Hand-over note after a visit to a cookware maker that presses stainless pans and moulds its own handles.

They want a stovetop pressure cooker for families who cook daily and distrust the old hissing kind. It sells at an upper-middle price: cost matters, but safety and feel come first. Volume is 300,000 a year.

**Use**
- At least 3.5 litres to the brim. The bore is fixed at 220 mm by their pan series.
- Works on gas, electric and induction, on 180 mm zones of 2 to 3 kW.
- Two cooking levels, one between 45 and 60 kPa, one between 70 and 90 kPa, plus a steam release. Nothing loose to mislay when changing level.
- No control needs more than 15 N. The steam outlet can be cleaned without tools.
- Cupboard space: 500 mm long, 280 mm wide, 190 mm high. Empty mass 3.2 kg at most.
- Daily steam, fat, washing-up and stray gas flame.

**Safety**
- To be approved to EN 12778.
- The lid must not open above 5 kPa, and a lid that is not fully closed must not let more than 5 kPa build up.
- If the normal outlet blocks, a second device opens between 120 and 160 kPa. If that blocks too, the cooker must still relieve itself.
- Emergency steam leaves away from the cook, who stands with the long handle to the right.
- Proof pressure 200 kPa with no lasting change of shape.
- Each pot handle bears 100 N upward at the grip.

**Their shop**
- Pot bodies must come out of the press in a single draw.
- Final assembly is by hand, by semi-skilled people, so parts that matter for safety must not fit the wrong way round.

---

**Four kilonewtons under the lid**

The bore is given, so depth sets the capacity. With 106.2 mm inside and a 22 mm inner corner, π × 110² × 106.2 less the corner gives 3.97 litres. The blank is about 380 mm across, 1.7 times the bore, which one draw can manage.

The lid load governs everything else. I want a gasket with two lips that steam spreads apart, so that it seals harder as pressure rises. To be safe I count the steam as acting out to the gasket's back, at 123.5 mm radius: π × 123.5² × 0.081 MPa = 3.9 kN at the high cooking level, and 9.6 kN at proof.

One way to hold that is a bridge with a central screw. At proof it bends with 9,600 × 250 / 4 = 600 N·m. At 200 MPa that needs a steel bar of about 20 × 30 mm, which weighs 1.2 kg, far too much of a 3.2 kg allowance. A bayonet spreads the load round the rim with metal that is already there. Three lugs would carry 1.3 kN each at the high level; six carry 0.65 kN and close in a 30 degree turn, so I take six.

The lid is 1.5 mm stainless 304. Flat, it would see 1.24 × 0.081 × 123.5² / 1.5² = 680 MPa by plate theory and would bulge for good. Domed to a 620 mm radius, its membrane stress at proof is 0.2 × 620 / (2 × 1.5) = 41 MPa.

The pot is 1.2 mm 304. Its wall is hardly loaded: 0.2 × 110 / 1.2 = 18 MPa at proof. The rim lugs are the hard place. The lid's lugs press 3.8 mm outside the bend, on a root about 50 mm long: 650 × 3.8 / (50 × 1.2² / 6) = 206 MPa at the high level, and about 510 MPa at proof. That is above the yield of annealed sheet. I rely on the hardening of the drawn flange, so neither pot nor lid may be annealed after drawing, and the proof test must show that the lugs take no set.

**A lid that knows whether it is closed**

Two things must be impossible: pressure under a half-closed lid, and opening under pressure. A float can sense pressure, but it must stand over the bore, inside 110 mm radius, while the pot handle starts outside the wall. It cannot lock one handle to the other directly, so a sliding steel bar in the lid handle links them.

The bar's nose passes through a window in the lid's skirt and stands 5 mm inside the outer edge of the pot's lugs. During closing, a ramp on one lug pushes it out. At the end a spring drives it in behind the lug's square end, steel on steel. A thumb slider draws it back 6 mm, which clears the lug by 1 mm.

The float's 7 mm top meets an 8.2 mm hole in the bar. Only with the bar within 0.6 mm of rest can the float rise its full 5.5 mm; it then stands through the bar and holds it. Before any lug overlaps, the ramp already has the bar more than 2 mm out, so a half-closed lid keeps its float down and its vent slots open. These pass 30 mm². A 3 kW zone makes 1.3 g/s of steam, which needs about 114 m/s with an orifice factor of 0.65, or 3.9 kPa.

Float, seal and red indicator weigh 2.7 g. On the 8 mm stem that is 0.026 N / 50 mm² = 0.5 kPa. A collar in the path of the escaping steam helps the float up on weak zones.

**Steam out, three ways**

For two levels on a 4 mm seat, weights would have to be 69 g and 104 g, and one of them would always be loose in a drawer. I use a spring-loaded needle under a dial instead. The dial rides on helical ramps of 16 mm lead, so 45 degrees moves the spring's upper seat 2 mm. The spring gives 0.65 N or 1.0 N; with the needle's weight, 0.68 / 12.6 mm² = 54 kPa and 1.02 / 12.6 = 81 kPa. Turned the other way, the dial lifts the needle 1.4 mm off its seat. Pressed down and turned on to 90 degrees, it lifts out and leaves the vent pipe open for cleaning.

The second device is a separate spring valve, also with a 4 mm seat: 1.73 N and the rod's weight make 139 kPa. It blows into its own walled room in the handle, which opens on the far side. Its casing has cross holes through two pairs of flats, since a single one could be turned to face the room's near walls. Last, the gasket can bulge through a 24 × 7 mm window in the skirt, also on the far side. The 4.5 mm hole in the lid above it would blow upward, so a 0.8 mm steel hood covers it and opens to the far side. I estimate 170 to 280 kPa; friction decides, so trials must set it. For the proof test the window has to be backed and both valves held shut.

**Heat below, hands beside**

304 is not magnetic and spreads heat poorly. A 2.8 mm aluminium disc is struck hot between the pot and a 0.8 mm cap of magnetic 430, which gives a flat face 179 mm across.

The three handles are pressed in phenolic, which stands the heat but cannot snap, so it gets screws, and nuts in pockets. Each pot handle slides over a 3 mm steel bracket that is projection welded to the wall; one M5 screw from below also clamps a steel flame guard. The long handle's screw stands 122 mm from the pot's axis, the loop handle's 126 mm. If the two changed places, one would hang 4 mm off the wall and the other would have to go 4 mm into it. Parts with hooks or fine detail (dial, cap, valve housing, slider, window plate, indicator) are injection moulded in PA6-GF30.

At this volume, brackets, guards, hood and lock bar come from progressive dies. Needle, float and the safety valve's seat, casing and rod are cold headed; springs are coiled from stainless wire; the vent pipe is turned, with seat and bore cut in one chucking. Gasket and float seal are moulded silicone. Screws, nuts, wave washers and O-rings are bought.

**Bench order**

Cap, spreader and pot are bonded, the brackets welded on, and the pot handles, guards and screws fitted. The welding jig holds each bracket by a pin in its screw hole, so it takes each only at its own end. The lid handle gets its nuts, then bar and spring. The hood is spot welded to the lid in a jig whose tongue enters its mouth from the rim's side, so it cannot go on back to front; the electrode inside the lid is broad and flat, to leave no dent where the gasket seals. Then float and safety valve go in. The bar is held back 7.2 mm so that its nose passes the skirt, the handle is screwed on, and the slider snaps onto the bar. Valve housing, vent pipe and nut follow, then indicator, window plate, gasket and dial. The housing's two dowels and the dial's one deeper stud each fit one way only; the gasket goes in at any angle, but it must be the right way up. Each finished cooker is tested with air at 70 kPa, let in through the vent pipe with the dial lifted out, to catch a gasket that is not.

**Against the brief**

- Capacity: met, 3.97 litres against 3.5, at 220 mm bore.
- Size: met, 449 × 250 × 169 mm against 500 × 280 × 190, about 172 mm high with the dial at release.
- Mass: met, 2.80 kg against 3.2.
- Hobs: the 179 mm magnetic face suits the zones. The float needs an estimated 0.9 kW of steam to rise; to be tested on a 2 kW gas ring, which gives a pan only about 1 kW. If the float stays down, its collar must be wider.
- Cooking levels: the valve opens at 54 and 81 kPa by calculation; on a 3 kW zone the needle must rise further against its spring, so the working pressures are to be tested. Each millimetre adds 14 kPa, which allows 0.4 mm at low and 0.6 mm at high; the rise at 3 kW has to be worked out, and the spring made softer if it is more. Second device: 139 kPa by calculation, if its spring's force holds within 10%; 0.1 mm of fitted length already takes 3%, so the tolerances must first be added up.
- Lid locked above 5 kPa, and no more than 5 kPa when part closed: 0.5 and 3.9 kPa by calculation; to be tested with friction and dirt.
- Last relief: missed. By my estimate the gasket may wait until 280 kPa, which it may not do in a cooker proved at 200: the window must grow until trials show the gasket giving way between 160 and 200 kPa. The model that follows still has the 24 × 7 mm window and must not be released with it.
- Emergency steam away from the cook: with the handle to the right, both outlets are on the far side, and the hood turns the steam from the lid's 4.5 mm hole there too; to be tested over gas. What leaks through the 0.4 mm gap under the handle is to be tested. Turned left, they face the cook, so the lid handle must be laser marked "Keep on your right", to read upright only from there; the model lacks this mark.
- Control force: the slider's spring gives 4 to 7 N; with friction, for turning and pressing the dial, and for turning the lid, to be tested.
- Nothing loose, and cleaning without tools: met.
- Proof pressure: to be tested. Stress in wall and dome is low, but the pot's lugs exceed annealed yield: hardness readings must show that the drawn flange yields above 510 MPa, or the sheet must be thicker. The base and the lid's shoulder and lugs are not worked out, and must be before release.
- Handles at 100 N: to be tested. At 2.5 mm I estimate about 250 MPa at the bracket's tabs, roughly annealed yield, with no margin beyond cold working. The brackets are therefore 3 mm thick, which gives 250 × (2.5 / 3)² = 174 MPa. The welds and the 1.2 mm wall behind them have still to be worked out.
- Single draw: not shown. The ratio of 1.7 is below the 2 or so that 304 allows, but the rim's 3 mm bend is too tight to draw over; it must grow to about 6 mm, and the gasket's lower lip be reshaped to seal on it, or the shop agree to a restrike. Wrong fitting: met for housing and dial, for the float seal, which is alike on both faces, for the hood, which its welding jig takes only one way round, for the two pot handles, whose screws stand at unequal distances from the wall, and for the safety casing, which has a clear pair of cross holes however it is turned. Missed for the gasket, which can be put in upside down: the air test of each cooker is there to catch that, but none follows the washing-up. The gasket must be made alike on both faces too. Its section, between a flat rim and a sloping lid, has to be worked out together with the window that it bulges through; the model's gasket still has a top and a bottom. The lid itself can go on in five wrong positions if the slider is pulled; it latches and locks there too, but its outlets may face the cook, so one lug and its gap must be made wider than the rest.
- EN 12778, and the ageing and food approval of PA6-GF30 in steam: to be tested.
- Fat, washing-up and stray flame: not shown. The guards cover only the pot handles' roots, so the grips need a flame test. Dishwasher alkali attacks the aluminium float: it needs another metal, and a wider collar if that is heavier, unless the buyer, still to be asked, accepts washing by hand.
- Price: not costed.

design.py (build123d, millimetres) builds the pieces and their assembly, and ends with product, the parts list, where each made piece names the folder of its shop programs. Part 1 of 2:

FILE: design.py
"""Stovetop pressure cooker, 4 litres: bayonet lid, self-latching handles, pressure lock, two-pressure dial, safety valve."""
from functools import cache
from math import cos, degrees, hypot, pi, radians, sin, sqrt, tan

from build123d import *


# Pot and base
SHEET, LID_T = 1.2, 1.5
POT_R = 110 + SHEET
POT_CORNER, RIM_BEND = 23, 3
RIM_Z = 111
RIM_R, POT_LUG_R = 116.5, 123
CAP_T, SPREADER_T, BASE_R = 0.8, 2.8, 90.5  # the spreader as bonded
BASE_KNEE, BASE_LIP, BASE_SLOPE = 93.5, 97, 20
POT_Z = CAP_T + SPREADER_T

# Bayonet
LUGS, LUG_ANGLE, LID_TURN = 6, 15, 30
LUG_Z = RIM_Z - SHEET - LID_T
LUG_TOP, LUG_FOOT = 50, 62
LID_LUG_R = 118
STOP_ANGLE, STOP_ARC, STOP_R, STOP_ROOM = 147, 5, 119.5, 6  # the lug before the stop is so much shorter
UNDER_RIM = (106.3, RIM_Z + 0.3)  # heights of the stop and of the latch's nose, which meet the pot's lugs
LATCH_RAMP = (17.5, 29)  # between these angles the pot's lug at the handle falls to the rim at 15 degrees

# Lid
LID_R, SKIRT_Z, LID_TOP, DOME_R, SHOULDER = 125, 101.5, 132.5, 620, 4
ARROW_R, RELIEF_R, RELIEF_ANGLE, RELIEF_D = 99, 118.5, 105, 4.5
RELIEF_W, RELIEF_TOP = 24, 118  # a window in the skirt under the hole; the gasket bulges through it at 170 to 280 kPa
HOOD_T, HOOD_W, HOOD_TOP = 0.8, 10, 125  # turns the hole's steam away from the cook
LIP_R, LIP_SQUEEZE = 113.5, 0.9  # gasket
VENT_X, FLOAT_X = 34, 95
SAFETY_X, SCREW_X, SCREW_Y = 67, 107, 8.5
VENT_Z, SAFETY_Z, FLOAT_Z, SCREW_Z = 130.5, 127, 124, 121.7  # sunk flats for the seals
SCREWS = [(SCREW_X, -SCREW_Y), (SCREW_X, SCREW_Y)]
FLATS = [(VENT_X, 0, VENT_Z, 10), (SAFETY_X, 0, SAFETY_Z, 8.5), (FLOAT_X, 0, FLOAT_Z, 7), *((x, y, SCREW_Z, 4.5) for x, y in SCREWS)]
VALVE_HOLE, SCREW_HOLE, FLOAT_HOLE = 8.2, 4.2, 8.4  # for M8 stems and screws ISO 7045 M4
LEAK_SLOT, LEAK_ANGLES = (11.3, 3.4), (0, 60, 120)  # crossed: with the float held down, 3 kW of steam leave at under 4 kPa

# Handle roots
BRACKET_T, BRACKET_W, BRACKET_H, BRACKET_END, BRACKET_Z = 3, 24, 19.5, 134, 77.5
TAB_ANGLE, TAB_END, TAB_Z = 8, 22.5, 6  # weld tabs, tangent to the pot
FIX_X, FIX_D, FIX_HOLE, COLLAR_H = 122, 5, 5.8, 1.5  # for a screw ISO 7045 M5 from below
LOOP_FIX_X = 126  # unlike FIX_X, so that the two handles cannot change places
ROOT_R, ROOT_Z, ROOT_HALF, ROOT_LEAN, ROOT_CORNER = POT_R + 0.05, 73.5, 26, 5, 3.4  # pushed home, the root bears on the wall
GUARD_T, GUARD_R, GUARD_START, GUARD_END, GUARD_FRONT, GUARD_REAR = 0.8, POT_R + 0.5, 109, 132, 8.5, 6.5
POT_HANDLE_TOP = SKIRT_Z - 1
LOOP_Z, LOOP_RISE, LOOP_EDGE, LOOP_TOP = 80.5, 11, 94.5, 98
LOOP_OUTER = [(100, 28.5), (133, 28.5, 40), (167, 38.5, 12), (180, 0, 25)]
LOOP_CREST = [(102, 20.5), (134, 20.5, 40), (160, 28, 5), (170, 0, 20)]
LOOP_PAD = [(102, 27.5), (120, 27.5, 3), (138, 15.5, 3)]  # roofs the bracket's socket
LOOP_INNER = [(140, 19.5, 4), (158, 25.5, 4), (166, 0, 25)]

# Handle bodies. A row: crown (x, z), belly (x, z), half width at the crown's edge, greatest half width,
# its depth from the crown, height of the crown, bulge of the flank, fullness of the belly, and the bevel of the crown's edge.
DECK_Z, HEAD_X, DECK_END = 156, 30, 74
DECK_ROWS = [
    (HEAD_X, DECK_Z, HEAD_X, 80, 25, 33, 27, 1, 0.95, 0.6, 1),
    (38, DECK_Z, 38, 80, 25.5, 33, 28, 1, 0.9, 0.6, 1),
    (56, DECK_Z, 56, 80, 22, 30, 30, 1, 0.8, 0.6, 1),
    (DECK_END, DECK_Z, DECK_END, 80, 14.5, 27.5, 32, 1, 0.65, 0.6, 1)]
GRIP_ROWS = [
    DECK_ROWS[-1],
    (78, 153.5, 78, 78, 15, 27, 31, 1, 0.65, 0.6, 1),
    (87, 152, 87, 75, 15.5, 26.5, 33, 1, 0.7, 0.6, 1),
    (102, 151.5, 102, 65, 16, 28.5, 43, 1, 0.85, 0.6, 1.3),
    (120, 151, 120, 55, 16.5, 30, 51, 1, 0.92, 0.6, 1.3),
    (136, 150, 136, 55, 16.5, 30, 50, 1, 0.9, 0.6, 1.3),
    (147, 149, 148, 65, 16.5, 26, 42, 1, 0.8, 0.6, 1.3),
    (155, 148.5, 159, 86, 16, 21.5, 29, 1, 0.75, 0.6, 1.8),
    (161, 148, 165, 102, 16, 19, 21, 1, 0.7, 0.6, 1.8),
    (167, 147.5, 167.5, 116, 16, 17.5, 15, 1, 0.7, 0.65, 1.8),
    (175, 146.5, 174, 125.5, 15.5, 16.5, 11, 1, 0.7, 0.75, 1.8),
    (187, 145, 186, 129.5, 15.5, 16, 8, 1, 0.7, 0.9, 1.8),
    (206, 142.5, 204.5, 129, 15.5, 16, 7, 1, 0.7, 0.9, 2.3),
    (228, 139.5, 226, 126.5, 15, 15.5, 7, 1, 0.7, 0.9, 2.3),
    (245, 136.5, 239.5, 124, 15, 15.5, 7, 1, 0.7, 0.9, 2.3),
    (256, 129.5, 247, 119.5, 15, 15.5, 7, 1, 0.7, 0.9, 2.3),
    (265, 116, 252.5, 110.5, 15, 15.5, 7, 1, 0.7, 0.9, 2.3),
    (270.5, 100, 257.5, 96.5, 15, 15.5, 7, 1, 0.7, 0.9, 2.3)]
POT_ROWS = [
    (104, 73, 104, 140, 26.5, 30, 29, 0.3, 0.55, 0.6),
    (120, 73, 120, 140, 26.5, 30, 29, 0.3, 0.55, 0.6),
    (134, 72.5, 134, 140, 26, 30, 29, 0.3, 0.55, 0.6),
    (147, 71, 148, 132, 22, 26.5, 25, 0.5, 0.6, 0.6),
    (158, 71, 159, 114, 18.5, 21, 18, 0.7, 0.65, 0.6),
    (166, 71, 165.5, 102, 17, 18, 14, 1, 0.7, 0.55),
    (174, 71.5, 172, 92, 16, 17, 12, 1, 0.7, 0.75),
    (186, 72.5, 185, 90, 15.5, 16.5, 12, 1, 0.7, 0.9),
    (206, 75, 205, 90, 15.5, 16, 11, 1, 0.7, 0.95),
    (226, 77.5, 225, 92, 15.5, 16, 11, 1, 0.7, 0.95),
    (246, 80, 246, 93.5, 15.5, 16, 10, 1, 0.7, 0.95),
    (261, 81.5, 263, 94.5, 15.5, 16, 10, 1, 0.7, 0.95),
    (265, 82.5, 267.5, 94.5, 14, 15, 9, 1, 0.7, 0.9),
    (266.5, 84, 269, 93.5, 11.5, 12.5, 7, 1, 0.7, 0.85)]
WELL_R, WELL_Z = 23.5, 135.5
RECESS_X, RECESS_W, RECESS_Z, DOT_X = (116.5, 178), 24, 145, 169
INDEX_X, INDEX_W = (59, 73), 1.8
PLATE_X, PLATE_W, PLATE_Z = (85, 114), 26, 148.2

# Latch and pressure lock
SLIDER_X, SLIDER_Z, SLIDER_ENDS, SLIDER_W, SLIDER_H = 132, RECESS_Z + 0.2, (-8.5, 28.5), 21, 8
PULL, FLOAT_LIFT, FLOAT_GAP = 6, 5.5, 1.5  # under the bar the float rises only FLOAT_GAP
BAR_T, BAR_W, BAR_Z, BAR_FRONT = 1.5, 14, 138, 84.5
BAR_NECK, NECK_W, BAR_ENTRY = (107.5, 120.5), 5, 7  # so far forward the neck passes between the screw bosses
BAR_BACK = LID_R + 0.2 - LID_LUG_R  # so far back the nose passes the skirt, before the slider is on
ROOF_Z = BAR_Z + BAR_T + 0.2
LEG_X, NOSE_W = 140, 9  # the leg's foot reaches through the skirt; its nose stands as far in as the lid's lugs
SPRING_Z, SPRING_SEAT, TAIL_W, TAIL_L = 114, 154.5, 3.6, 14.2  # the peg runs right through the spring and into its seat
LOCK_HOLE, LOCK_SLOT = 8.2, 4
HOOK_T, HOOK_W, BARB, HOOK_TIP, SNAP_PLAY = 0.9, 7, 0.55, 2.4, 0.2
SLIDER_HOOK, PLATE_HOOK, CAP_HOOK = 2.2, 9.5, 15  # inner faces of the snap hooks
BAR_WINDOW = (HOOK_W + 0.2, 2 * (SLIDER_HOOK + HOOK_T) + 0.1)
TAIL_ROOT, TAIL_FLAT = SPRING_Z - 1.5 * BAR_T, TAIL_L + 1.17 * BAR_T
FLOAT_D, STEM_D, NECK_D, PEG_D, PEG_DEPTH, SEAL_R, SEAL_T = 7, 8, 7, 3, 7, 7, 2
STEM_BORE, BORE_TOP, DRILL_POINT = 5.8, 3, 118  # the stem is hollow from below, to be light
BAFFLE_D, BAFFLE_T, BAFFLE_Z = 12, 0.7, 0.4  # the steam from the slots strikes this collar and lifts the float; air passes under it
FLOAT_H, FLOAT_SEAL_Z = BAR_Z - FLOAT_GAP - FLOAT_Z, -LID_T - FLOAT_LIFT - SEAL_T
INDICATOR, INDICATOR_Z, INDICATOR_H = (13, 4.5), 5.5, 7
EARS, EAR_Z = 16, 4.5  # the ears trap the indicator under the window plate
NUT_W, NUT_T, NUT_Z = 7, 3.2, 132.5  # square nut DIN 557 M4; the bar keeps it within the screw's reach

# O-rings: bore, cord, height of their room
VENT_SEAL, SAFETY_SEAL, SCREW_SEAL = (10, 1.5, 1.2), (8, 1.5, 1.2), (4, 1, 0.8)

# Regulator; heights from the floor of the well
DIAL_R, DIAL_TOP, DIAL_WAIST, CAP_R, CAP_TOP, OUTLET_R = 22, 28.7, 23, 17.7, 31.8, 7.5
LEVER_END, LEVER_W, GRIP_ANGLE, GRIP_GROOVE = 35.5, 14, 62, 57
LEVER_TOP = [(-18.6, 28.2), (-26, 32.3), (-31, 33.5), (-LEVER_END - 1, 33)]
LEVER_LOW = [(-LEVER_END - 1, 27.3), (-29, 27), (-24, 24.8), (1 - DIAL_R, DIAL_WAIST)]
DIAL_STEP, DIAL_LEAD = 45, 16  # 2 mm between settings
DIAL_GATE, DIAL_FREE = 59, 90  # past release the dial meets a gate; pressed down, it turns on to where it lifts out
STUD_Z, GUIDE_Z, DIAL_SKIRT, DIAL_FLOOR, CAP_Z, CAP_FLOOR = 8.5, 12.5, 13.5, 20.2, 27, 22
WALL, HOUSING_R, HOUSING_H, FLUE_R = 2, 19.6, 17.6, 12.2
DETENT, TONGUE_T = [(HOUSING_R - 0.4, -2), (HOUSING_R + 1.2, 0, 0.5), (HOUSING_R - 0.4, 2)], 1.55
RAMP_R, RAMP_FROM, RAMP_TO, RAMP_Z = 14.4, -54, 78, 10.8  # angles from each stud at the low setting
GATE_Z, GATE_TOP, LEAD_IN = STUD_Z + WALL, 13.5, 35
STUD_W, STUD_R, STUDS, RIDER_ANGLE, KEY_H = 3, 17, (-14, 166), 26, 3  # the first stud is KEY_H deeper
DETENTS, DOWELS, DOWEL_R = (90, 270), (90, 280), 15.5
SEAT_D, SEAT_Z, PICK_UP = 4, 5, 0.6
NEEDLE_D, NEEDLE_COLLAR = 5, GUIDE_Z + PICK_UP - SEAT_Z
THREAD, PITCH, WASHER_T = 8, 1, 0.5  # M8 x 1 for a fine nut ISO 8673 (sizes of ISO 4032) on a wave washer DIN 137
COLLAR_D, BARREL_D, PIPE_END, CROSS_D, CROSS_Z = 18, 14, -16.5, 3, -13.5
PIPE_COLLAR, PIPE_TOP, PIPE_THREAD = WELL_Z + WALL - VENT_Z, WELL_Z + SEAT_Z - VENT_Z, (-10, -1.5)

# Safety valve; heights from its flat on the lid
SAFETY_HEX, SAFETY_SEAT, CASING_HEX, CASING_H, CASING_ROOF = 14, 8, 12, 19.5, 17.5
ROD_D, ROD_GUIDE, ROD_COLLAR, TEST_PIN, SAFETY_LIFT, BLOW_Z = 3, 3.4, 2.5, 2.2, 1.5, 12
SAFETY_FOOT, ROD_STOP = -LID_T - 4, CASING_ROOF - SAFETY_SEAT - SAFETY_LIFT

# Springs of hard-drawn wire: wire, outside diameter, active coils, free length, fitted length
LATCH_SPRING = (0.55, 7, 6, 21, SPRING_SEAT - LEG_X - BAR_T)  # 4 to 7 N
VALVE_SPRING = (0.45, 8.5, 4, 11.5, CAP_FLOOR - SEAT_Z - NEEDLE_COLLAR - 1.2)  # 54 and 81 kPa
SAFETY_SPRING = (0.45, 5.5, 5, 10.1, CASING_ROOF - SAFETY_SEAT - ROD_COLLAR)  # 140 kPa

STEEL, ALLOY = "stainless steel 304", "aluminium 5052-H32"
NYLON = "PA6-GF30"
CUT, KEEP = Mode.SUBTRACT, Mode.INTERSECT
UP = (Align.CENTER, Align.CENTER, Align.MIN)


def polar(r, angle):
    return r * cos(radians(angle)), r * sin(radians(angle))


def dome_z(r):
    return LID_TOP - DOME_R + sqrt(DOME_R**2 - r**2)


def mirrored(half):
    """A whole outline from its corners on the +y side."""
    return [*half, *((c[0], -c[1], *c[2:]) for c in half[::-1] if c[1])]


def outline(corners, plane=Plane.XY):
    """A sketch through corners (u, v) or (u, v, fillet radius)."""
    with BuildSketch() as sketch:
        Polygon(*(c[:2] for c in corners), align=None)
        for u, v, radius in (c for c in corners if len(c) > 2):
            fillet(sketch.vertices().sort_by_distance((u, v, 0))[0], radius)
    return plane * sketch.sketch


def oblong(xs, width, front, rear=None, y=0):
    """Corners of a rectangle along x, with a radius at each end."""
    rear = rear or front
    return [(xs[0], y - width / 2, front), (xs[1], y - width / 2, rear), (xs[1], y + width / 2, rear), (xs[0], y + width / 2, front)]


def spun(corners, mode=Mode.ADD, start=0, arc=360):
    revolve(outline(corners, Plane.XZ.rotated((0, 0, start))), Axis.Z, arc, mode=mode)


def drafted(corners, z0, z1, draft=1, mode=Mode.ADD):
    """A counter-clockwise outline at z0, extruded to z1 and narrowing on the way."""
    way = 1 if z1 > z0 else -1
    extrude(outline([(c[0], way * c[1], *c[2:]) for c in corners], Plane((0, 0, z0), (1, 0, 0), (0, 0, way))), abs(z1 - z0), taper=draft, mode=mode)


def post(x, y, z0, z1, d, d_top=None, mode=Mode.ADD):
    with Locations((x, y, z0)):
        Cone(d / 2, d_top / 2, z1 - z0, align=UP, mode=mode) if d_top else Cylinder(d / 2, z1 - z0, align=UP, mode=mode)


def hooks(inner, root, catch, step=None, width=HOOK_W):
    """Two snap hooks that hang from root with their barbs toward +y and -y; with step, they have a shoulder there."""
    face, tip = inner + HOOK_T, inner + HOOK_T + BARB
    top = [(tip + 0.15, root), (tip, step), (face, step)] if step is not None else [(face, root)]
    for way in (1, -1):
        side = [(inner, catch - HOOK_TIP), (inner - 0.15, root), *top, (face, catch), (tip, catch), (tip, catch - 0.8), (face - 0.2, catch - HOOK_TIP)]
        extrude(outline([(way * y, z) for y, z in side], Plane.YZ), width / 2, both=True)


def section(xa, za, xb, zb, edge, wide, depth, crown, bulge, full, bevel=1.3):
    """The curves of half a handle section, as Bezier points: crown, bevel, flank, belly."""
    apex, line = Vector(xa, 0, za), Vector(xb - xa, 0, zb - za)
    belly, corner = line.length - depth, Vector(edge, crown)
    top, flank = Vector(edge / 2, 0), Vector(edge + bulge * (wide - edge), 0.55 * depth + 0.45 * crown)
    a, b = (corner + (p - corner).normalized() * bevel for p in (top, flank))
    curves = [[(0, 0), top, a], [a, (a + corner + b) / 3, b], [b, flank, (wide, depth)],
              [(wide, depth), (wide - 0.06 * full * belly, depth + full * belly), (full * wide * 0.9, line.length), (0, line.length)]]
    return [[apex + Vector(0, p.X, 0) + line.normalized() * p.Y for p in map(Vector, curve)] for curve in curves]


def eased(rows):
    """Three rows for each one given, on curves that never overshoot."""
    steps = [hypot(b[0] - a[0], b[1] - a[1]) + hypot(b[2] - a[2], b[3] - a[3]) for a, b in zip(rows, rows[1:])]
    rates = [[(v - u) / h for u, v in zip(a, b)] for a, b, h in zip(rows, rows[1:], steps)]
    slopes = [rates[0], *([2 * p * q / (p + q) if p * q > 0 else 0 for p, q in zip(a, b)] for a, b in zip(rates, rates[1:])), rates[-1]]
    return [[a + t * t * (3 - 2 * t) * (b - a) + h * t * (1 - t) * ((1 - t) * p - t * q) for a, b, p, q in zip(rows[k], rows[k + 1], slopes[k], slopes[k + 1])]
            for k, h in enumerate(steps) for t in (0, 1 / 3, 2 / 3)] + [rows[-1]]


def hull(rows):
    wires = []
    for half in (section(*row) for row in eased(rows)):
        other = [[Vector(p.X, -p.Y, p.Z) for p in curve[::-1]] for curve in half[::-1]]
        left, right = other[-1][0], half[0][-1]
        crown = [left, half[0][0] * 2 - (left + right) / 2, right]
        wires.append(Wire([Edge.make_bezier(*curve) for curve in [crown, *half[1:], *other[:-1]]]))
    return Solid.make_loft(wires)


# ---- Pot


def pot_line(inset, end=POT_LUG_R):
    """The pot's outer (inset 0) or inner face, from the axis to the rim."""
    bottom, wall, rim = POT_Z + inset, POT_R - inset, RIM_Z - SHEET + inset
    return [(0, bottom), (wall, bottom, POT_CORNER - inset), (wall, rim, RIM_BEND + inset), (end, rim)]


def make_pot():
    with BuildPart() as pot:
        spun(pot_line(0) + pot_line(SHEET)[::-1])
        gap = [(RIM_R, LUG_Z), (LID_R, LUG_Z), (LID_R, RIM_Z + 1), (RIM_R, RIM_Z + 1)]
        top, foot = LATCH_RAMP
        for k in range(LUGS):  # gaps between the lugs; their ends stop the lid both ways, and the first one takes the latch
            start = STOP_ANGLE % (360 / LUGS) + k * 360 / LUGS
            lead = 0 if k else foot - start
            spun(gap, CUT, start + lead, LID_TURN + STOP_ARC - lead)
        with BuildSketch(Plane.XY.offset(LUG_Z)):  # pushes the lock bar over the float before the lugs hold
            with BuildLine():
                ThreePointArc(polar(RIM_R, foot), polar((RIM_R + POT_LUG_R) / 2, (foot + top) / 2), polar(POT_LUG_R, top))
                Polyline(polar(POT_LUG_R, top), polar(LID_R, top), polar(LID_R, foot + 1), polar(RIM_R, foot))
            make_face()
        extrude(amount=RIM_Z + 1 - LUG_Z, mode=CUT)
        fillet(pot.edges().filter_by(Axis.Z).filter_by(lambda edge: edge.length < 2 * SHEET and abs(edge.center().Y) > 1), 2)
    return pot.part


def cap_line(out, end=BASE_LIP):
    """The base cap's inner (out 0) or outer face; its lip lies on the pot's corner."""
    touch = Vector(POT_R - POT_CORNER, POT_Z + POT_CORNER) + Vector(polar(POT_CORNER + out, BASE_SLOPE - 90))
    knee, lip = ((r, touch.Y + (r - touch.X) * tan(radians(BASE_SLOPE))) for r in (BASE_KNEE + 0.55 * out, end))
    return [(0, CAP_T - out), (BASE_R + 0.4 * out, CAP_T - out, 2 + out), (*knee, 2.6 - out), lip]


def make_heat_spreader():
    # A flat disc, struck hot between cap and pot: it fills the cap and welds to both
    with BuildPart() as spreader:
        spun([*cap_line(0), (BASE_LIP, 10), (0, 10)])
        spun([*pot_line(0), (0, RIM_Z)], CUT)
        post(0, 0, 0, 10, 2 * BASE_KNEE, mode=KEEP)
    return spreader.part


def make_base_cap():
    with BuildPart() as cap:
        spun(cap_line(0) + cap_line(CAP_T)[::-1])
    return cap.part


def tab_x(y, out):
    """Where a weld tab's face, out from the pot, crosses y."""
    return (POT_R + out - y * sin(radians(TAB_ANGLE))) / cos(radians(TAB_ANGLE))


BRACKET_START = tab_x(BRACKET_W / 2, BRACKET_T) + BRACKET_T * tan(radians(45 - TAB_ANGLE / 2))

def make_handle_bracket(fix=FIX_X):
    t, outer, inner = BRACKET_T, BRACKET_W / 2, BRACKET_W / 2 - BRACKET_T
    with BuildPart() as bracket:
        channel = [(outer, 0, t + 2.5), (outer, BRACKET_H), (inner, BRACKET_H), (inner, t, 2.5)]  # the bends end below the tabs
        extrude(outline(channel + [(-c[0], *c[1:]) for c in channel[::-1]], Plane.YZ.offset(BRACKET_START)), BRACKET_END - BRACKET_START)
        tip = Vector(tab_x(TAB_END, 0), TAB_END)
        tab = [(BRACKET_END, inner), (tab_x(inner, 0), inner, 2 * t), (tip.X, tip.Y), tuple(tip + Vector(polar(t, TAB_ANGLE)))[:2], (tab_x(outer, t), outer, t), (BRACKET_END, outer)]
        for way in (1, -1):
            drafted([(c[0], way * c[1], *c[2:]) for c in tab], TAB_Z, BRACKET_H, 0)
        post(fix, 0, t, t + COLLAR_H, FIX_D + t)  # drawn collar, tapped M5 as deep as a nut
        post(fix, 0, 0, t + COLLAR_H, FIX_D, mode=CUT)
    return bracket.part


def make_loop_bracket():
    return make_handle_bracket(LOOP_FIX_X)


def root_line(out, height):
    """Across the underside of a handle's root, from its face; out is the flame guard's thickness, or 0."""
    foot = ROOT_HALF + out * tan(radians(45 - ROOT_LEAN / 2))
    top = foot + (height + out) * tan(radians(ROOT_LEAN))
    return [(-top, height), (-foot, -out, ROOT_CORNER + out), (foot, -out, ROOT_CORNER + out), (top, height)]


def make_flame_guard(fix=FIX_X):
    with BuildPart() as guard:
        extrude(outline(root_line(0, 12) + root_line(GUARD_T, 12)[::-1], Plane.YZ.offset(GUARD_START)), GUARD_END - GUARD_START)
        side = [(GUARD_START, -1), (GUARD_END, -1), (GUARD_END, GUARD_REAR, 1.5), (GUARD_START, GUARD_FRONT, 1.5)]
        extrude(outline(side, Plane.XZ), 40, both=True, mode=KEEP)
        post(0, 0, -1, 1, 2 * GUARD_R, mode=CUT)
        post(fix, 0, -1, 1, FIX_HOLE, mode=CUT)
    return guard.part


def make_loop_guard():
    return make_flame_guard(LOOP_FIX_X)

@cache
def socket():
    # The pot's wall and the rooms for a bracket and its tabs, cored from the pot's side
    with BuildPart() as rooms:
        post(0, 0, 60, RIM_Z, 2 * ROOT_R)
        cores = [(0, BRACKET_W, BRACKET_H, BRACKET_END + 0.5), (0, 2 * TAB_END + 2, BRACKET_H, BRACKET_START + 0.5), *((y, 6, BRACKET_H - 7, 130) for y in (19, -19))]
        for y, width, height, end in cores:
            with BuildSketch(Plane.YZ.offset(104)):
                with Locations((y, BRACKET_Z + BRACKET_H / 2)):
                    Rectangle(width + 1.1, height + 1.1)
            extrude(amount=end - 104, taper=0.5)
        drafted(oblong((FIX_X - 5, BRACKET_END + 1), BRACKET_W - 4 * BRACKET_T, 0.5), BRACKET_Z - 1, BRACKET_Z, 0, CUT)  # the screw draws this land against the bracket
    return rooms.part


def root(end, fix=FIX_X):
    """The part of a pot handle that takes bracket, flame guard and screw."""
    with BuildPart() as block:
        extrude(outline(root_line(0, 13), Plane.YZ.offset(100).shift_origin((100, 0, ROOT_Z))), 50)
        split(bisect_by=Plane((end, 0, ROOT_Z), z_dir=(-1, 0, 0.05)))
    add(block.part)
    add(socket(), mode=CUT)
    post(fix, 0, ROOT_Z - 2, BRACKET_Z + 1, FIX_HOLE + 0.2, FIX_HOLE, CUT)


@cache
def pot_handle_rooms():
    # Coring from below
    with BuildPart() as rooms:
        drafted([(138, -17, 3), (160, -10, 4), (160, 10, 4), (138, 17, 3)], 65, POT_HANDLE_TOP - 5, 2)
        with BuildSketch(Plane((211, 0, 74), z_dir=(-0.11, 0, 1), x_dir=(1, 0, 0.11))):
            SlotOverall(94, 21)
        extrude(amount=10, taper=10)
    return rooms.part


def make_pot_handle():
    with BuildPart() as handle:
        add(hull(POT_ROWS))
        split(bisect_by=Plane.XY.offset(POT_HANDLE_TOP), keep=Keep.BOTTOM)
        rebate = [(100, 60), (GUARD_END + 0.3, 60), (GUARD_END + 0.2, ROOT_Z + GUARD_REAR + 0.2), (100, ROOT_Z + GUARD_FRONT + 1)]
        extrude(outline(rebate, Plane.XZ), 40, both=True, mode=CUT)
        root(GUARD_END + 0.6)
        add(pot_handle_rooms(), mode=CUT)
    return handle.part


def make_loop_handle():
    with BuildPart() as handle:
        drafted(mirrored(LOOP_OUTER), LOOP_EDGE, LOOP_Z + 1, 3)
        split(bisect_by=Plane((GUARD_END, 0, LOOP_Z)).rotated((0, -LOOP_RISE, 0)))
        rim = outline(mirrored(LOOP_OUTER), Plane.XY.offset(LOOP_EDGE))
        loft([rim, outline(mirrored(LOOP_CREST), Plane.XY.offset(LOOP_TOP))], ruled=True)
        drafted(mirrored(LOOP_INNER), LOOP_TOP, LOOP_Z - 1, 2, CUT)
        underside = handle.faces().filter_by(lambda face: -0.99 < face.normal_at().Z < -0.9)[0]
        crest = handle.faces().sort_by(Axis.Z)[-1]
        fillet([*underside.inner_wires()[0].edges(), *crest.inner_wires()[0].edges()], 1)
        drafted(mirrored(LOOP_PAD)[::-1], LOOP_EDGE, POT_HANDLE_TOP, 3)
        root(BRACKET_END + 3, LOOP_FIX_X)
    return handle.part


# ---- Lid


def dome(inset, bottom=SKIRT_Z, flare=0):
    """The solid under the lid's outer face, or under a face inset from it."""
    r, sphere = LID_R - inset, DOME_R - inset
    edge = (r, LID_TOP - DOME_R + sqrt(sphere**2 - r**2))
    with BuildPart() as solid:
        with BuildSketch(Plane.XZ) as profile:
            with BuildLine():
                Polyline((0, LID_TOP - inset), (0, bottom), (r + flare, bottom), edge)
                RadiusArc(edge, (0, LID_TOP - inset), -sphere)
            make_face()
            fillet(profile.vertices().sort_by_distance((*edge, 0))[0], SHOULDER - inset)
        revolve(axis=Axis.Z)
    return solid.part


def lid_form(inset, bottom=SKIRT_Z):
    """The dome with its sunk flats and the raised arrow that lies over the pot handle when the lid is open."""
    with BuildPart() as form:
        add(dome(inset, bottom))
        for x, y, z, r in FLATS:
            with Locations(Pos(x, y, z - inset) * Rot(0, 0, 90)):
                Cone(r + 0.4 * inset, r + 0.4 * inset + 4, 4, align=UP, mode=CUT)
        foot = Vector(*polar(ARROW_R, -LID_TURN), dome_z(ARROW_R))
        normal = (foot - Vector(0, 0, LID_TOP - DOME_R)).normalized()
        plane = Plane(foot, x_dir=Vector(polar(1, 90 - LID_TURN)).cross(normal), z_dir=normal).offset(-inset - 0.4)
        with BuildSketch(plane):
            add(outline([(-3, -5.5, 0.8), (5.5, 0, 0.8), (-3, 5.5, 0.8)]))
            offset(amount=1.6 - 0.4 * inset)
        extrude(amount=1, taper=45)
    return form.part


@cache
def drawn_lid():
    """The lid as drawn and pierced, before its lugs are folded."""
    with BuildPart() as lid:
        add(lid_form(0))
        add(lid_form(LID_T), mode=CUT)
        with BuildSketch(Plane.XY.offset(RIM_Z)):
            for x, y, d in LID_HOLES:
                with Locations((x, y)):
                    Circle(d / 2)
            with Locations((FLOAT_X, 0)):
                for angle in LEAK_ANGLES:
                    SlotOverall(*LEAK_SLOT, rotation=angle)
        extrude(amount=30, mode=CUT)
        extrude(outline(NOSE_WINDOW, Plane.YZ.offset(LID_LUG_R)), 10, mode=CUT)
        extrude(outline(RELIEF_WINDOW, Plane.ZX.offset(LID_LUG_R - 5)), 15, mode=CUT)
    return lid.part


LID_HOLES = [(VENT_X, 0, VALVE_HOLE), (SAFETY_X, 0, VALVE_HOLE), (FLOAT_X, 0, FLOAT_HOLE), *((x, y, SCREW_HOLE) for x, y in SCREWS),
             (*polar(RELIEF_R, RELIEF_ANGLE), RELIEF_D)]
NOSE_WINDOW = oblong((-BAR_W / 2 - 0.4, NOSE_W - BAR_W / 2 + 0.4), UNDER_RIM[1] - UNDER_RIM[0] + 0.6, 0.5, y=sum(UNDER_RIM) / 2)  # in y and z
RELIEF_WINDOW = oblong((RIM_Z, RELIEF_TOP), RELIEF_W, 2, y=polar(LID_R - LID_T, RELIEF_ANGLE)[0])  # in z and x


def make_lid():
    def notch(grow, short):
        top, foot = LUG_TOP / 2 + 0.45 * grow, LUG_FOOT / 2 + 1.3 * grow
        return outline([(-foot, SKIRT_Z), (foot - short, SKIRT_Z), (top - short, LUG_Z + grow, 4 + grow), (-top, LUG_Z + grow, 4 + grow)], Plane.YZ.offset(100))

    band = outline([(LID_R - LID_T, SKIRT_Z), (LID_R - 0.5, SKIRT_Z), (LID_R - 0.5, RIM_Z), (LID_LUG_R, RIM_Z), (LID_LUG_R, LUG_Z - 0.5)], Plane.XZ.rotated((0, 0, -20)))
    with BuildPart() as lid:
        add(drawn_lid())
        for k in range(LUGS):
            place, short = Rot(0, 0, LUG_ANGLE + k * 360 / LUGS), STOP_ROOM if k == STOP_ANGLE * LUGS // 360 else 0
            add(place * (revolve(band, Axis.Z, 40, mode=Mode.PRIVATE) & extrude(notch(LID_T, short), 30, mode=Mode.PRIVATE)))
            extrude(place * notch(0, short), 30, mode=CUT)
        # The stop: two leaves lanced from the skirt and turned in; they run between two pot lugs
        (foot, top), leaf, start, arc = UNDER_RIM, degrees(LID_T / LID_R), STOP_ANGLE + 0.08, STOP_ARC - 0.16
        spun([(STOP_R, foot), (LID_R - 0.5, foot), (LID_R - 0.5, top), (STOP_R, top)], Mode.ADD, start, arc)
        spun([(STOP_R - 1, foot), (LID_R + 1, foot), (LID_R + 1, top), (STOP_R - 1, top)], CUT, start + leaf, arc - 2 * leaf)
    return lid.part


def make_relief_hood():
    # Pressed from sheet and drawn at 0 degrees: a flange on the dome, and a box over the hole that opens outward
    back, front = RELIEF_R - 5, RELIEF_R + 4.5
    with BuildPart() as hood:
        drafted(oblong((back - 4, RELIEF_R + 2), HOOD_W + 14, 3), RIM_Z, LID_TOP, 0)
        add(dome(-HOOD_T), mode=KEEP)
        drafted(oblong((back, front), HOOD_W, 2, 0.3), RIM_Z, HOOD_TOP, 0)
        drafted(oblong((back + HOOD_T, front + 2), HOOD_W - 2 * HOOD_T, 2 - HOOD_T, 0.3), RIM_Z - 1, HOOD_TOP - HOOD_T, 0, CUT)
        add(dome(0), mode=CUT)
    return hood.part


def make_gasket():
    # Drawn free: each lip stands LIP_SQUEEZE into what it presses on, and the heel is clear of both
    back, groove, sole = LID_R - LID_T, LIP_R + 5, RIM_Z + 0.5
    lower, upper, heel = RIM_Z - LIP_SQUEEZE, dome_z(LIP_R) - LID_T + LIP_SQUEEZE, dome_z(back) - LID_T - 0.4
    with BuildPart() as gasket:
        spun([(LIP_R, lower), (groove, sole), (back, sole, 0.5), (back, heel, 3), (groove, heel + 1), (LIP_R, upper), (LIP_R, upper - 1.6),
              (groove, heel - 1, 1.5), (groove, sole + 2, 1.5), (LIP_R, lower + 1.6)])
    return gasket.part


def plate_outline(grow=0):
    return oblong((PLATE_X[0] - grow, PLATE_X[1] + grow), PLATE_W + 2 * grow, 10 + grow, 4 + grow)


@cache
def lid_handle_rooms():
    # The lid's room and the coring from below
    with BuildPart() as rooms:
        add(dome(-0.4, 90, 0.6))
        post(VENT_X, 0, VENT_Z, WELL_Z, 19.4, 19.8, CUT)
        for x, y in SCREWS:
            post(x, y, SCREW_Z, NUT_Z, 8.6, 9, CUT)
        safety = (SAFETY_X - CASING_HEX / 2 - 0.5, SAFETY_X + CASING_HEX / 2 + 0.5)
        drafted(oblong(safety, 28, 2), 120, 149, 0.6)  # the safety valve's own room; its walls keep the casing from turning
        drafted(oblong(safety, 36, 2, y=22), 120, SAFETY_Z + BLOW_Z + 2, 0.6)  # its outlet, away from the cook
        drafted(oblong((BAR_FRONT - BAR_ENTRY - 0.6, SCREW_X - 5.3), 36, 4), 118, ROOF_Z, 1)  # float and head of the bar
        drafted(oblong((FLOAT_X - 13, FLOAT_X + 2), 26, 2, y=22), 118, BAR_Z - 3, 1)  # the float's outlet, on the same side
        drafted(oblong((FLOAT_X, 120), NECK_W + 1.4, 1), 118, ROOF_Z, 1)
        drafted(oblong((SCREW_X + 5.3, LEG_X + BAR_T + BAR_BACK + 1), BAR_W + 1.5, 0.8), 95, ROOF_Z, 0.6)  # its walls guide the bar's leg
        drafted(oblong((LEG_X, SPRING_SEAT + 0.2), LATCH_SPRING[1] + 1.1, 0.5), 95, SPRING_Z + LATCH_SPRING[1] / 2 + 0.5, 0.6)  # spring
        drafted(oblong((LEG_X + PULL, LEG_X + BAR_T + TAIL_L + BAR_BACK + 0.4), TAIL_W + 0.9, 0.3), 95, ROOF_Z, 0.6)  # its peg
        for way in (1, -1):
            drafted(oblong((128, 143), 12, 3, y=way * 17.5), 95, 121, 2)
            drafted(oblong((152, 160.5), 6.5, 2, y=way * 9.2), 95, ROOF_Z, 1)
        drafted(oblong((170, 200), 19, 7), 118, BAR_Z - 2, 4)
        with BuildSketch(Plane((212, 0, 126), z_dir=(0.12, 0, 1), x_dir=(1, 0, -0.12))):
            SlotOverall(58, 21)
        extrude(amount=9, taper=10)
    return rooms.part


@cache
def lid_handle_seats():
    """Well, recesses and pockets, from above."""
    with BuildPart() as seats:
        post(VENT_X, 0, WELL_Z, DECK_Z + 2, 2 * WELL_R - 0.8, 2 * WELL_R)
        post(VENT_X, 0, VENT_Z, WELL_Z, BARREL_D + 0.4, BARREL_D + 0.6)
        for angle in (*DOWELS, 180):  # two dowels of the housing, and a drain
            x, y = polar(DOWEL_R, angle)
            post(VENT_X + x, y, VENT_Z, WELL_Z, 3.2)
        drafted(oblong(INDEX_X, INDEX_W, 0.8), DECK_Z + 1, DECK_Z - 0.4, 0)
        drafted(plate_outline(0.3), 154, PLATE_Z)
        drafted(oblong((FLOAT_X - 2.9, FLOAT_X + 2.9), 2 * (PLATE_HOOK + HOOK_T) + 0.4, 0.3), PLATE_Z, ROOF_Z - 0.2, 0.6)  # indicator and hooks
        post(FLOAT_X, 0, ROOF_Z - 0.2, PLATE_Z, FLOAT_D + 0.8, FLOAT_D + 1)  # backs the raised float against the bar
        drafted(oblong((SCREW_X - 6.1, SCREW_X + 6.3), BAR_W + 1.2, 0.5), PLATE_Z, BAR_Z - 0.2, 0.6)  # the bar's head rides on this floor
        for x, y in SCREWS:  # nut pockets
            drafted(oblong((x - NUT_W / 2 - 0.3, x + NUT_W / 2 + 0.3), NUT_W + 0.6, 0.4, y=y), PLATE_Z, NUT_Z, 0.6)
            post(x, y, SCREW_Z, NUT_Z, SCREW_HOLE + 0.3, SCREW_HOLE + 0.5)
        drafted(oblong(RECESS_X, RECESS_W + 1.5, 10, 5), 153, RECESS_Z, 6)
        slot = (SLIDER_X - HOOK_W / 2 - 0.05, SLIDER_X + HOOK_W / 2 + PULL + 0.05)
        drafted(oblong(slot, 2 * (SLIDER_HOOK + HOOK_T + BARB) + 0.4, 0.3), RECESS_Z, ROOF_Z - 0.2, 0.5)
        post(DOT_X, 0, RECESS_Z - 0.5, RECESS_Z, 1.6)
    return seats.part


def make_lid_handle():
    half = section(*DECK_ROWS[0])
    head = Face(Wire([*(Edge.make_bezier(*curve) for curve in half), Edge.make_line(half[-1][-1], half[0][0])]))
    with BuildPart() as handle:
        revolve(head, Axis((HEAD_X, 0, 0), (0, 0, 1)), 180)
        add([hull(DECK_ROWS), hull(GRIP_ROWS)])
        split(bisect_by=Plane.XY.offset(SKIRT_Z))
        add(lid_handle_rooms(), mode=CUT)
        add(lid_handle_seats(), mode=CUT)
    return handle.part


def make_window_plate():
    with BuildPart() as plate:
        drafted([(c[0] - FLOAT_X, *c[1:]) for c in plate_outline()], 0, 5)
        with Locations(Pos(0, 0, 3.5 - 130) * Rot(0, 91.7, 0)):
            Cylinder(130, 80, mode=KEEP)
        for z, grow in ((0.8, 0.6), (4.2, 8)):
            with BuildSketch(Plane.XY.offset(z)):
                RectangleRounded(INDICATOR[1] + 0.4 + 0.85 * grow, INDICATOR[0] + 1.1 * grow, 2.2 + 0.25 * grow)
        loft(mode=CUT)
        with BuildSketch():
            RectangleRounded(INDICATOR[1] + 0.4 + 0.85 * 0.6, INDICATOR[0] + 1.1 * 0.6, 2.2 + 0.25 * 0.6)
        extrude(amount=0.8, mode=CUT)
        hooks(PLATE_HOOK, 0.5, ROOF_Z - PLATE_Z - SNAP_PLAY, width=4.5)
    return plate.part


def slider_top(inset):
    """Crowns the body in hand and scoops the thumb's dish."""
    with Locations(Pos(5, 0, SLIDER_H - 45) * Rot(0, 91, 0)):
        Cylinder(45 - inset, 80, mode=KEEP)
    with Locations(Pos(0, 0, SLIDER_H - 1.8 + 32) * Rot(90, 0, 0)):
        Cylinder(32 + inset, 40, mode=CUT)


def slider_room():
    with BuildPart() as room:
        drafted(oblong((SLIDER_ENDS[0] + 2.8, SLIDER_ENDS[1] - 3), SLIDER_W - 4.5, 5, 2), 0, SLIDER_H)
        slider_top(WALL)
    return room.part


def make_slider():
    front, rear = SLIDER_ENDS
    with BuildPart() as slider:
        plan = [(front, 0, 18), (front + 2, SLIDER_W / 2, 5), (rear - 2, SLIDER_W / 2, 2.5), (rear + 0.5, 0, 25)]
        top = [(x + (0.5 if x < 0 else -0.5), max(y - 0.5, 0), r - 0.5) for x, y, r in plan]
        loft([outline(mirrored(plan)), outline(mirrored(top), Plane.XY.offset(SLIDER_H + 1))], ruled=True)
        slider_top(0)
        fillet(slider.edges().filter_by(lambda e: e.bounding_box().min.Z > 4), 0.8)
        add(slider_room(), mode=CUT)
        hooks(SLIDER_HOOK, SLIDER_H - 2.3, BAR_Z - SLIDER_Z, BAR_Z - SLIDER_Z + BAR_T + SNAP_PLAY)
    return slider.part


def bar_outline(end):
    """The lock bar in the flat, about the float's axis; end: the corners at its rear, from -y to +y."""
    front, (a, b), half = BAR_FRONT - FLOAT_X, (x - FLOAT_X for x in BAR_NECK), BAR_W / 2
    return [*end, *mirrored([(b, half, 1), (b, NECK_W / 2, 1), (a, NECK_W / 2, 1), (a, half, 1), (front, half, 3)])]


def make_lock_bar():
    t, half, face, nose = BAR_T, BAR_W / 2, LEG_X - FLOAT_X, LID_LUG_R - FLOAT_X
    foot, tip, root, tail = (z - BAR_Z for z in (*UNDER_RIM, TAIL_ROOT, SPRING_Z))
    with BuildPart() as bar:
        with BuildSketch():
            add(outline(bar_outline([(face - t, -half), (face - t, half)])))
            Circle(LOCK_HOLE / 2, mode=CUT)  # frees the float only with the nose right in
            with Locations((-PULL / 2, 0)):  # for the indicator's peg
                SlotCenterToCenter(PULL, LOCK_SLOT, mode=CUT)
            with Locations((SLIDER_X - FLOAT_X, 0)):
                RectangleRounded(*BAR_WINDOW, 0.3, mode=CUT)
        extrude(amount=t)
        inside = [(face - 2, 0), (face, 0, t), (face, foot + t, t), (nose + t, foot + t, t), (nose + t, tip)]
        outside = [(nose, tip), (nose, foot, 2 * t), (face + t, foot, 2 * t), (face + t, t, 2 * t), (face - 2, t)]
        extrude(outline(inside + outside, Plane.XZ), half, both=True)
        drafted(oblong((nose - 2, face - 3 * t), BAR_W, 1, y=NOSE_W), foot, tip, 0, CUT)  # narrows the foot
        drafted(oblong((face - 1, face + t + 1), TAIL_W + 0.04, 0.1), root, root + TAIL_FLAT, 0, CUT)  # the spring's peg is lanced from the leg
        peg = [(face, root - 1), (face + t, root - 1), (face + t, tail - t / 2, t), (face + t + TAIL_L, tail - t / 2), (face + t + TAIL_L, tail + t / 2), (face, tail + t / 2, 2 * t)]
        extrude(outline(peg, Plane.XZ), TAIL_W / 2, both=True)
    return bar.part

def float_line(groove=True):
    stem, body, low = STEM_D / 2, FLOAT_D / 2, FLOAT_SEAL_Z
    neck = [(stem, low), (NECK_D / 2, low), (NECK_D / 2, low + SEAL_T), (stem, low + SEAL_T)] if groove else []
    foot, top = stem + 0.7, BAFFLE_Z + BAFFLE_T
    baffle = [(foot, 0), (foot, BAFFLE_Z), (BAFFLE_D / 2, BAFFLE_Z), (BAFFLE_D / 2, top), (body, top + 0.2)]
    return [(0, low - 2), (stem - 0.6, low - 2), (stem, low - 1.2), *neck, (stem, 0), *baffle, (body, FLOAT_H - 0.6), (body - 0.6, FLOAT_H),
            (PEG_D / 2 + 0.15, FLOAT_H), (PEG_D / 2 + 0.15, FLOAT_H - PEG_DEPTH), (0, FLOAT_H - PEG_DEPTH)]


def make_float():
    bore, end = STEM_BORE / 2, FLOAT_SEAL_Z - 2
    with BuildPart() as pin:
        spun(float_line())
        spun([(0, end), (bore, end), (bore, BORE_TOP), (0, BORE_TOP + bore / tan(radians(DRILL_POINT / 2)))], CUT)
    return pin.part


def make_float_seal():
    bore = NECK_D / 2 - 0.35  # drawn free: it is stretched onto the float's neck
    with BuildPart() as seal:
        spun([(bore, 0), (SEAL_R, 0), (SEAL_R, SEAL_T), (bore, SEAL_T)])  # alike on both faces: it fits either way up
    return seal.part


def make_indicator():
    with BuildPart() as indicator:
        with BuildSketch(Plane.XY.offset(INDICATOR_Z)):
            SlotOverall(*INDICATOR, rotation=90)
        extrude(amount=INDICATOR_H, taper=1)
        fillet(indicator.edges().group_by(Axis.Z)[-1], 0.8)
        with BuildSketch(Plane.XY.offset(EAR_Z)):
            SlotOverall(EARS, INDICATOR[1], rotation=90)
        extrude(amount=INDICATOR_Z - EAR_Z)
        post(0, 0, -PEG_DEPTH, EAR_Z, PEG_D - 0.2, PEG_D)
        chamfer(indicator.edges().group_by(Axis.Z)[0], 0.4)
    return indicator.part


# ---- Regulator


def ramp(r0, r1, z0, z1, start=RAMP_FROM, end=RAMP_TO):
    """A helical band; z0 and z1 are its heights at 0 degrees."""
    rise = DIAL_LEAD * start / 360
    path = Edge.make_helix(DIAL_LEAD, DIAL_LEAD * (end - start) / 360, r0)
    face = outline([(r0, z0), (r1, z0), (r1, z1), (r0, z1)], Plane.XZ).face()
    return Solid.sweep(face, path, is_frenet=True).moved(Location((0, 0, rise), (0, 0, start)))


def turned_by(corners, angle):
    return [(*tuple(Vector(c[:2]).rotate(Axis.Z, angle))[:2], *c[2:]) for c in corners]

def beside_stud(angle, way, r0, r1):
    """Two points on the leading (way 1) or trailing (-1) side of a stud that stands at angle."""
    return turned_by([(r, way * (STUD_W / 2 + 0.05)) for r in (r0, r1)], angle)


def sloped(angle, z, slope):
    """A plane across a ramp at angle, that rises along it by slope degrees."""
    return Plane(Rot(0, 0, angle) * Pos(0, 0, z) * Rot(slope, 0, 0))


@cache
def ramp_windows():
    """The openings under the two ramps, from the stop at high to the end of the gate."""
    end = RAMP_TO + 1
    with BuildPart() as window:
        drafted([*beside_stud(-DIAL_STEP, -1, 8, 50), polar(50, 15), polar(50, end), polar(8, end)], -1, HOUSING_H, 0.7)
        add(ramp(RAMP_R - 0.4, HOUSING_R + 1, -10, RAMP_Z, RAMP_FROM - 3, end + 3), mode=KEEP)
        drafted([*beside_stud(DIAL_GATE, 1, 10, 25), polar(25, end + 5), polar(10, end + 5)], GATE_Z, HOUSING_H, 0, CUT)
    return [Rot(0, 0, side) * window.part for side in STUDS]


def make_valve_housing():
    bore, hole = HOUSING_R - WALL, BARREL_D / 2 + 0.2
    # The ramp's top falls away before the gate, and lifts the rider again on the way back
    band = ramp(RAMP_R, bore + 0.5, RAMP_Z - 4, RAMP_Z + WALL).split(sloped(RAMP_TO, GATE_TOP, -LEAD_IN), Keep.BOTTOM)
    rib = [*beside_stud(DIAL_FREE + RIDER_ANGLE - 180, 1, RAMP_R - 0.3, bore + 0.5), *beside_stud(2 - DIAL_STEP, -1, bore + 0.5, RAMP_R - 0.3)]
    with BuildPart() as housing:
        spun([(hole, 0), (HOUSING_R - 0.2, 0), (HOUSING_R, HOUSING_H), (bore, HOUSING_H), (bore - 0.2, WALL),
              (FLUE_R - 0.25, WALL, 0.5), (FLUE_R - 0.35, STUD_Z - 0.5), (FLUE_R - 1.7, STUD_Z - 0.5), (FLUE_R - 1.8, WALL, 0.5), (hole, WALL)])
        for side in STUDS:
            add(Rot(0, 0, side) * band)
            drafted(turned_by(rib, side), WALL, HOUSING_H, 0.6)  # stops a stud at high, and the other rider where the dial lifts out
            spun([(bore - 1, HOUSING_H - 2.2), (HOUSING_R + 1, HOUSING_H - 2.2), (HOUSING_R + 1, HOUSING_H), (bore - 1, HOUSING_H)], CUT, side - DIAL_STEP - 5, DIAL_STEP + 10)  # lets the dial's foot down to high
        drafted(turned_by([(RAMP_R, -1), (bore + 0.5, -1), (bore + 0.5, 1), (RAMP_R, 1)], STUDS[1] + DIAL_FREE - 5), WALL, STUD_Z - 0.5, 0.6)  # keeps the deeper stud out of the wrong gap
        add(ramp_windows(), mode=CUT)
        for angle in DOWELS:
            post(*polar(DOWEL_R, angle), -1.8, 0, 3)
        for side in DETENTS:  # a tongue between two slits with its tooth; the two tongues keep the dial centred
            for y in (-3.6, 3.6):
                drafted(turned_by(oblong((bore - 1, HOUSING_R + 1), 1.8, 0.3, y=y), side), HOUSING_H, WALL, 0.6, CUT)
            drafted(turned_by(oblong((bore - 1, HOUSING_R - TONGUE_T), 8, 0.3), side), HOUSING_H, WALL, 0.6, CUT)
            drafted(turned_by(DETENT, side), HOUSING_H, HOUSING_H - 3.5, 0.6)
    return housing.part


def lever(inset):
    with BuildPart() as solid:
        with BuildSketch(Plane.XZ):
            with BuildLine():
                top = Spline([(x, z - inset) for x, z in LEVER_TOP])
                low = Spline([(x, z - 3 * inset) for x, z in LEVER_LOW])
                Line(top @ 1, low @ 0)
                Polyline(low @ 1, (LEVER_TOP[0][0], DIAL_WAIST - 3 * inset), top @ 0)
            make_face()
        extrude(amount=LEVER_W, both=True)
        drafted(lever_plan(inset), 20, 36, 1.5, KEEP)
    return solid.part


def lever_plan(inset=0):
    half = LEVER_W / 2 - inset
    flare = [(-23, half)] if inset else [(-17, half + 2.5), (-22.5, half + 0.5, 8)]
    return mirrored([*flare, (-LEVER_END + inset - 0.3, half - 0.5, 1)])


def stud_window(side):
    return turned_by(oblong((FLUE_R + 1.2, STUD_R + 0.3), STUD_W + 0.6, 0.2), side)


def make_dial():
    guide, bore, web = NEEDLE_D / 2 + 0.2, HOUSING_R + 0.3, GUIDE_Z - WALL
    ring = [(DIAL_R - 0.2, DIAL_SKIRT), (DIAL_R, DIAL_WAIST), (DIAL_R - 1, DIAL_TOP - 1.3, 2), (CAP_R + 0.8, DIAL_TOP)]
    stud = [(13, -STUD_W / 2), (STUD_R, -STUD_W / 2), (STUD_R, STUD_W / 2), (13, STUD_W / 2)]
    with BuildPart() as rider:
        drafted(turned_by(stud, RIDER_ANGLE), DIAL_FLOOR, GUIDE_Z, 0.5)
        split(bisect_by=sloped(RIDER_ANGLE, RAMP_Z + WALL + DIAL_LEAD * RIDER_ANGLE / 360 + 0.2, degrees(DIAL_LEAD / (pi * (RAMP_R + STUD_R)))))
    with BuildPart() as dial:
        spun([(guide, STUD_Z), (guide + 1.8, STUD_Z), (guide + 1.8, web, 0.5), (FLUE_R - 0.1, web, 0.3), (FLUE_R, 4.5), (13.7, 4.5), (14, DIAL_FLOOR), (bore, DIAL_FLOOR),
              (bore + 0.1, DIAL_SKIRT), *ring, (CAP_R + 0.2, DIAL_TOP), (CAP_R + 0.2, CAP_Z - SNAP_PLAY), (17.5, CAP_Z - SNAP_PLAY), (17.4, DIAL_FLOOR + WALL),
              (FLUE_R, DIAL_FLOOR + WALL), (FLUE_R - 0.2, GUIDE_Z, 0.8), (guide, GUIDE_Z)])
        for way in (1, -1):  # finger pads, each with a groove
            spun([(DIAL_R - 0.8, DIAL_SKIRT), *((c[0] + 0.5, c[1]) for c in ring[:2]), (DIAL_R - 0.6, DIAL_TOP - 1.8), (DIAL_R - 2, DIAL_TOP - 0.8)], start=way * GRIP_ANGLE - 10, arc=20)
            drafted(turned_by(oblong((DIAL_R - 0.3, DIAL_R + 1), 0.8, 0.3), way * GRIP_GROOVE), DIAL_TOP, DIAL_WAIST, 0, CUT)
        drafted(oblong((DIAL_R - 0.8, DIAL_R + 1), 0.8, 0.3), DIAL_TOP, DIAL_WAIST, 0, CUT)  # tick of the low setting
        add(lever(0))
        add(lever(1.8), mode=CUT)
        for side, key in zip(STUDS, (KEY_H, 0)):  # a stud under each ramp, a rider on it, and a foot that ends the press at the gate
            drafted(stud_window(side), DIAL_FLOOR + WALL, STUD_Z + WALL, 0.6, CUT)
            drafted(turned_by(stud, side), STUD_Z + WALL, STUD_Z - key, 0.5)
            add(Rot(0, 0, side) * rider.part)
            drafted(turned_by(oblong((STUD_R + 0.8, bore + 0.6), 2, 0.3), side), DIAL_FLOOR, HOUSING_H + 0.3, 0.5)
        for y in (1, -1):
            drafted(oblong((-3.2, 3.2), HOOK_T + 1, 0.2, y=y * (CAP_HOOK + HOOK_T / 2 - 0.4)), DIAL_FLOOR + WALL, DIAL_FLOOR, 0, CUT)
        for side in DETENTS:  # notches for high, low and lifting out; the one for release runs to the gate, and its roof holds the dial up
            for setting in (-DIAL_STEP, 0, DIAL_FREE):
                drafted(turned_by([(c[0] + 0.1, *c[1:]) for c in DETENT], side - setting), DIAL_SKIRT, DIAL_FLOOR, 0.5, CUT)
            pocket = [(bore - 0.1, DIAL_SKIRT), (bore + 0.9, DIAL_SKIRT), (bore + 0.88, DIAL_SKIRT + 2.1), (bore - 0.1, DIAL_SKIRT + 3.6)]
            spun(pocket, CUT, side - DIAL_GATE - 3, DIAL_GATE - DIAL_STEP + 6)
        with Locations((0, 0, web)), PolarLocations(8.2, 6):  # steam holes
            Cylinder(2.5, WALL, align=UP, mode=CUT)
    return dial.part


def make_dial_cap():
    with BuildPart() as cap:
        with BuildSketch(Plane.XZ):
            with BuildLine():
                Polyline((OUTLET_R, CAP_TOP - 0.4), (OUTLET_R - 0.3, CAP_FLOOR + 1.5), (2, CAP_FLOOR + 1.5), (2, CAP_FLOOR - 1), (3.6, CAP_FLOOR - 1), (3.6, CAP_FLOOR),
                         (OUTLET_R + 1.3, CAP_FLOOR), (OUTLET_R + 1.5, CAP_Z + 1), (FLUE_R - 1.7, CAP_Z + 1), (FLUE_R - 1.5, CAP_FLOOR - 1.5), (FLUE_R - 0.35, CAP_FLOOR - 1.5),
                         (FLUE_R - 0.2, CAP_Z + 0.8), (CAP_HOOK - 1, CAP_Z), (CAP_R, CAP_Z), (CAP_R, DIAL_TOP))
                RadiusArc((CAP_R, DIAL_TOP), (OUTLET_R, CAP_TOP - 0.4), -55)
            make_face()
        revolve(axis=Axis.Z)
        for k in range(3):  # steam leaves between three spokes
            spun([(4.7, CAP_FLOOR), (OUTLET_R - 0.3, CAP_FLOOR), (OUTLET_R - 0.3, CAP_FLOOR + 1.5), (4.7, CAP_FLOOR + 1.5)], CUT, 120 * k + 10, 100)
        hooks(CAP_HOOK, CAP_Z + 0.5, DIAL_FLOOR, width=6)
    return cap.part


def cone_tip(d, r, z):
    """A 90 degree cone that meets the seat's edge at z = 0; from radius r it runs on straight to z."""
    return [(0, z), *([(r, z)] if z < r - SEAT_D / 2 else []), (r, r - SEAT_D / 2), (d / 2, (d - SEAT_D) / 2)]


NEEDLE = [*cone_tip(NEEDLE_D, 0.8, 0.8 - SEAT_D / 2), (NEEDLE_D / 2, NEEDLE_COLLAR), (4.5, NEEDLE_COLLAR), (4.5, NEEDLE_COLLAR + 1.2), (3.6, NEEDLE_COLLAR + 1.2), (3.3, NEEDLE_COLLAR + 4), (0, NEEDLE_COLLAR + 4)]
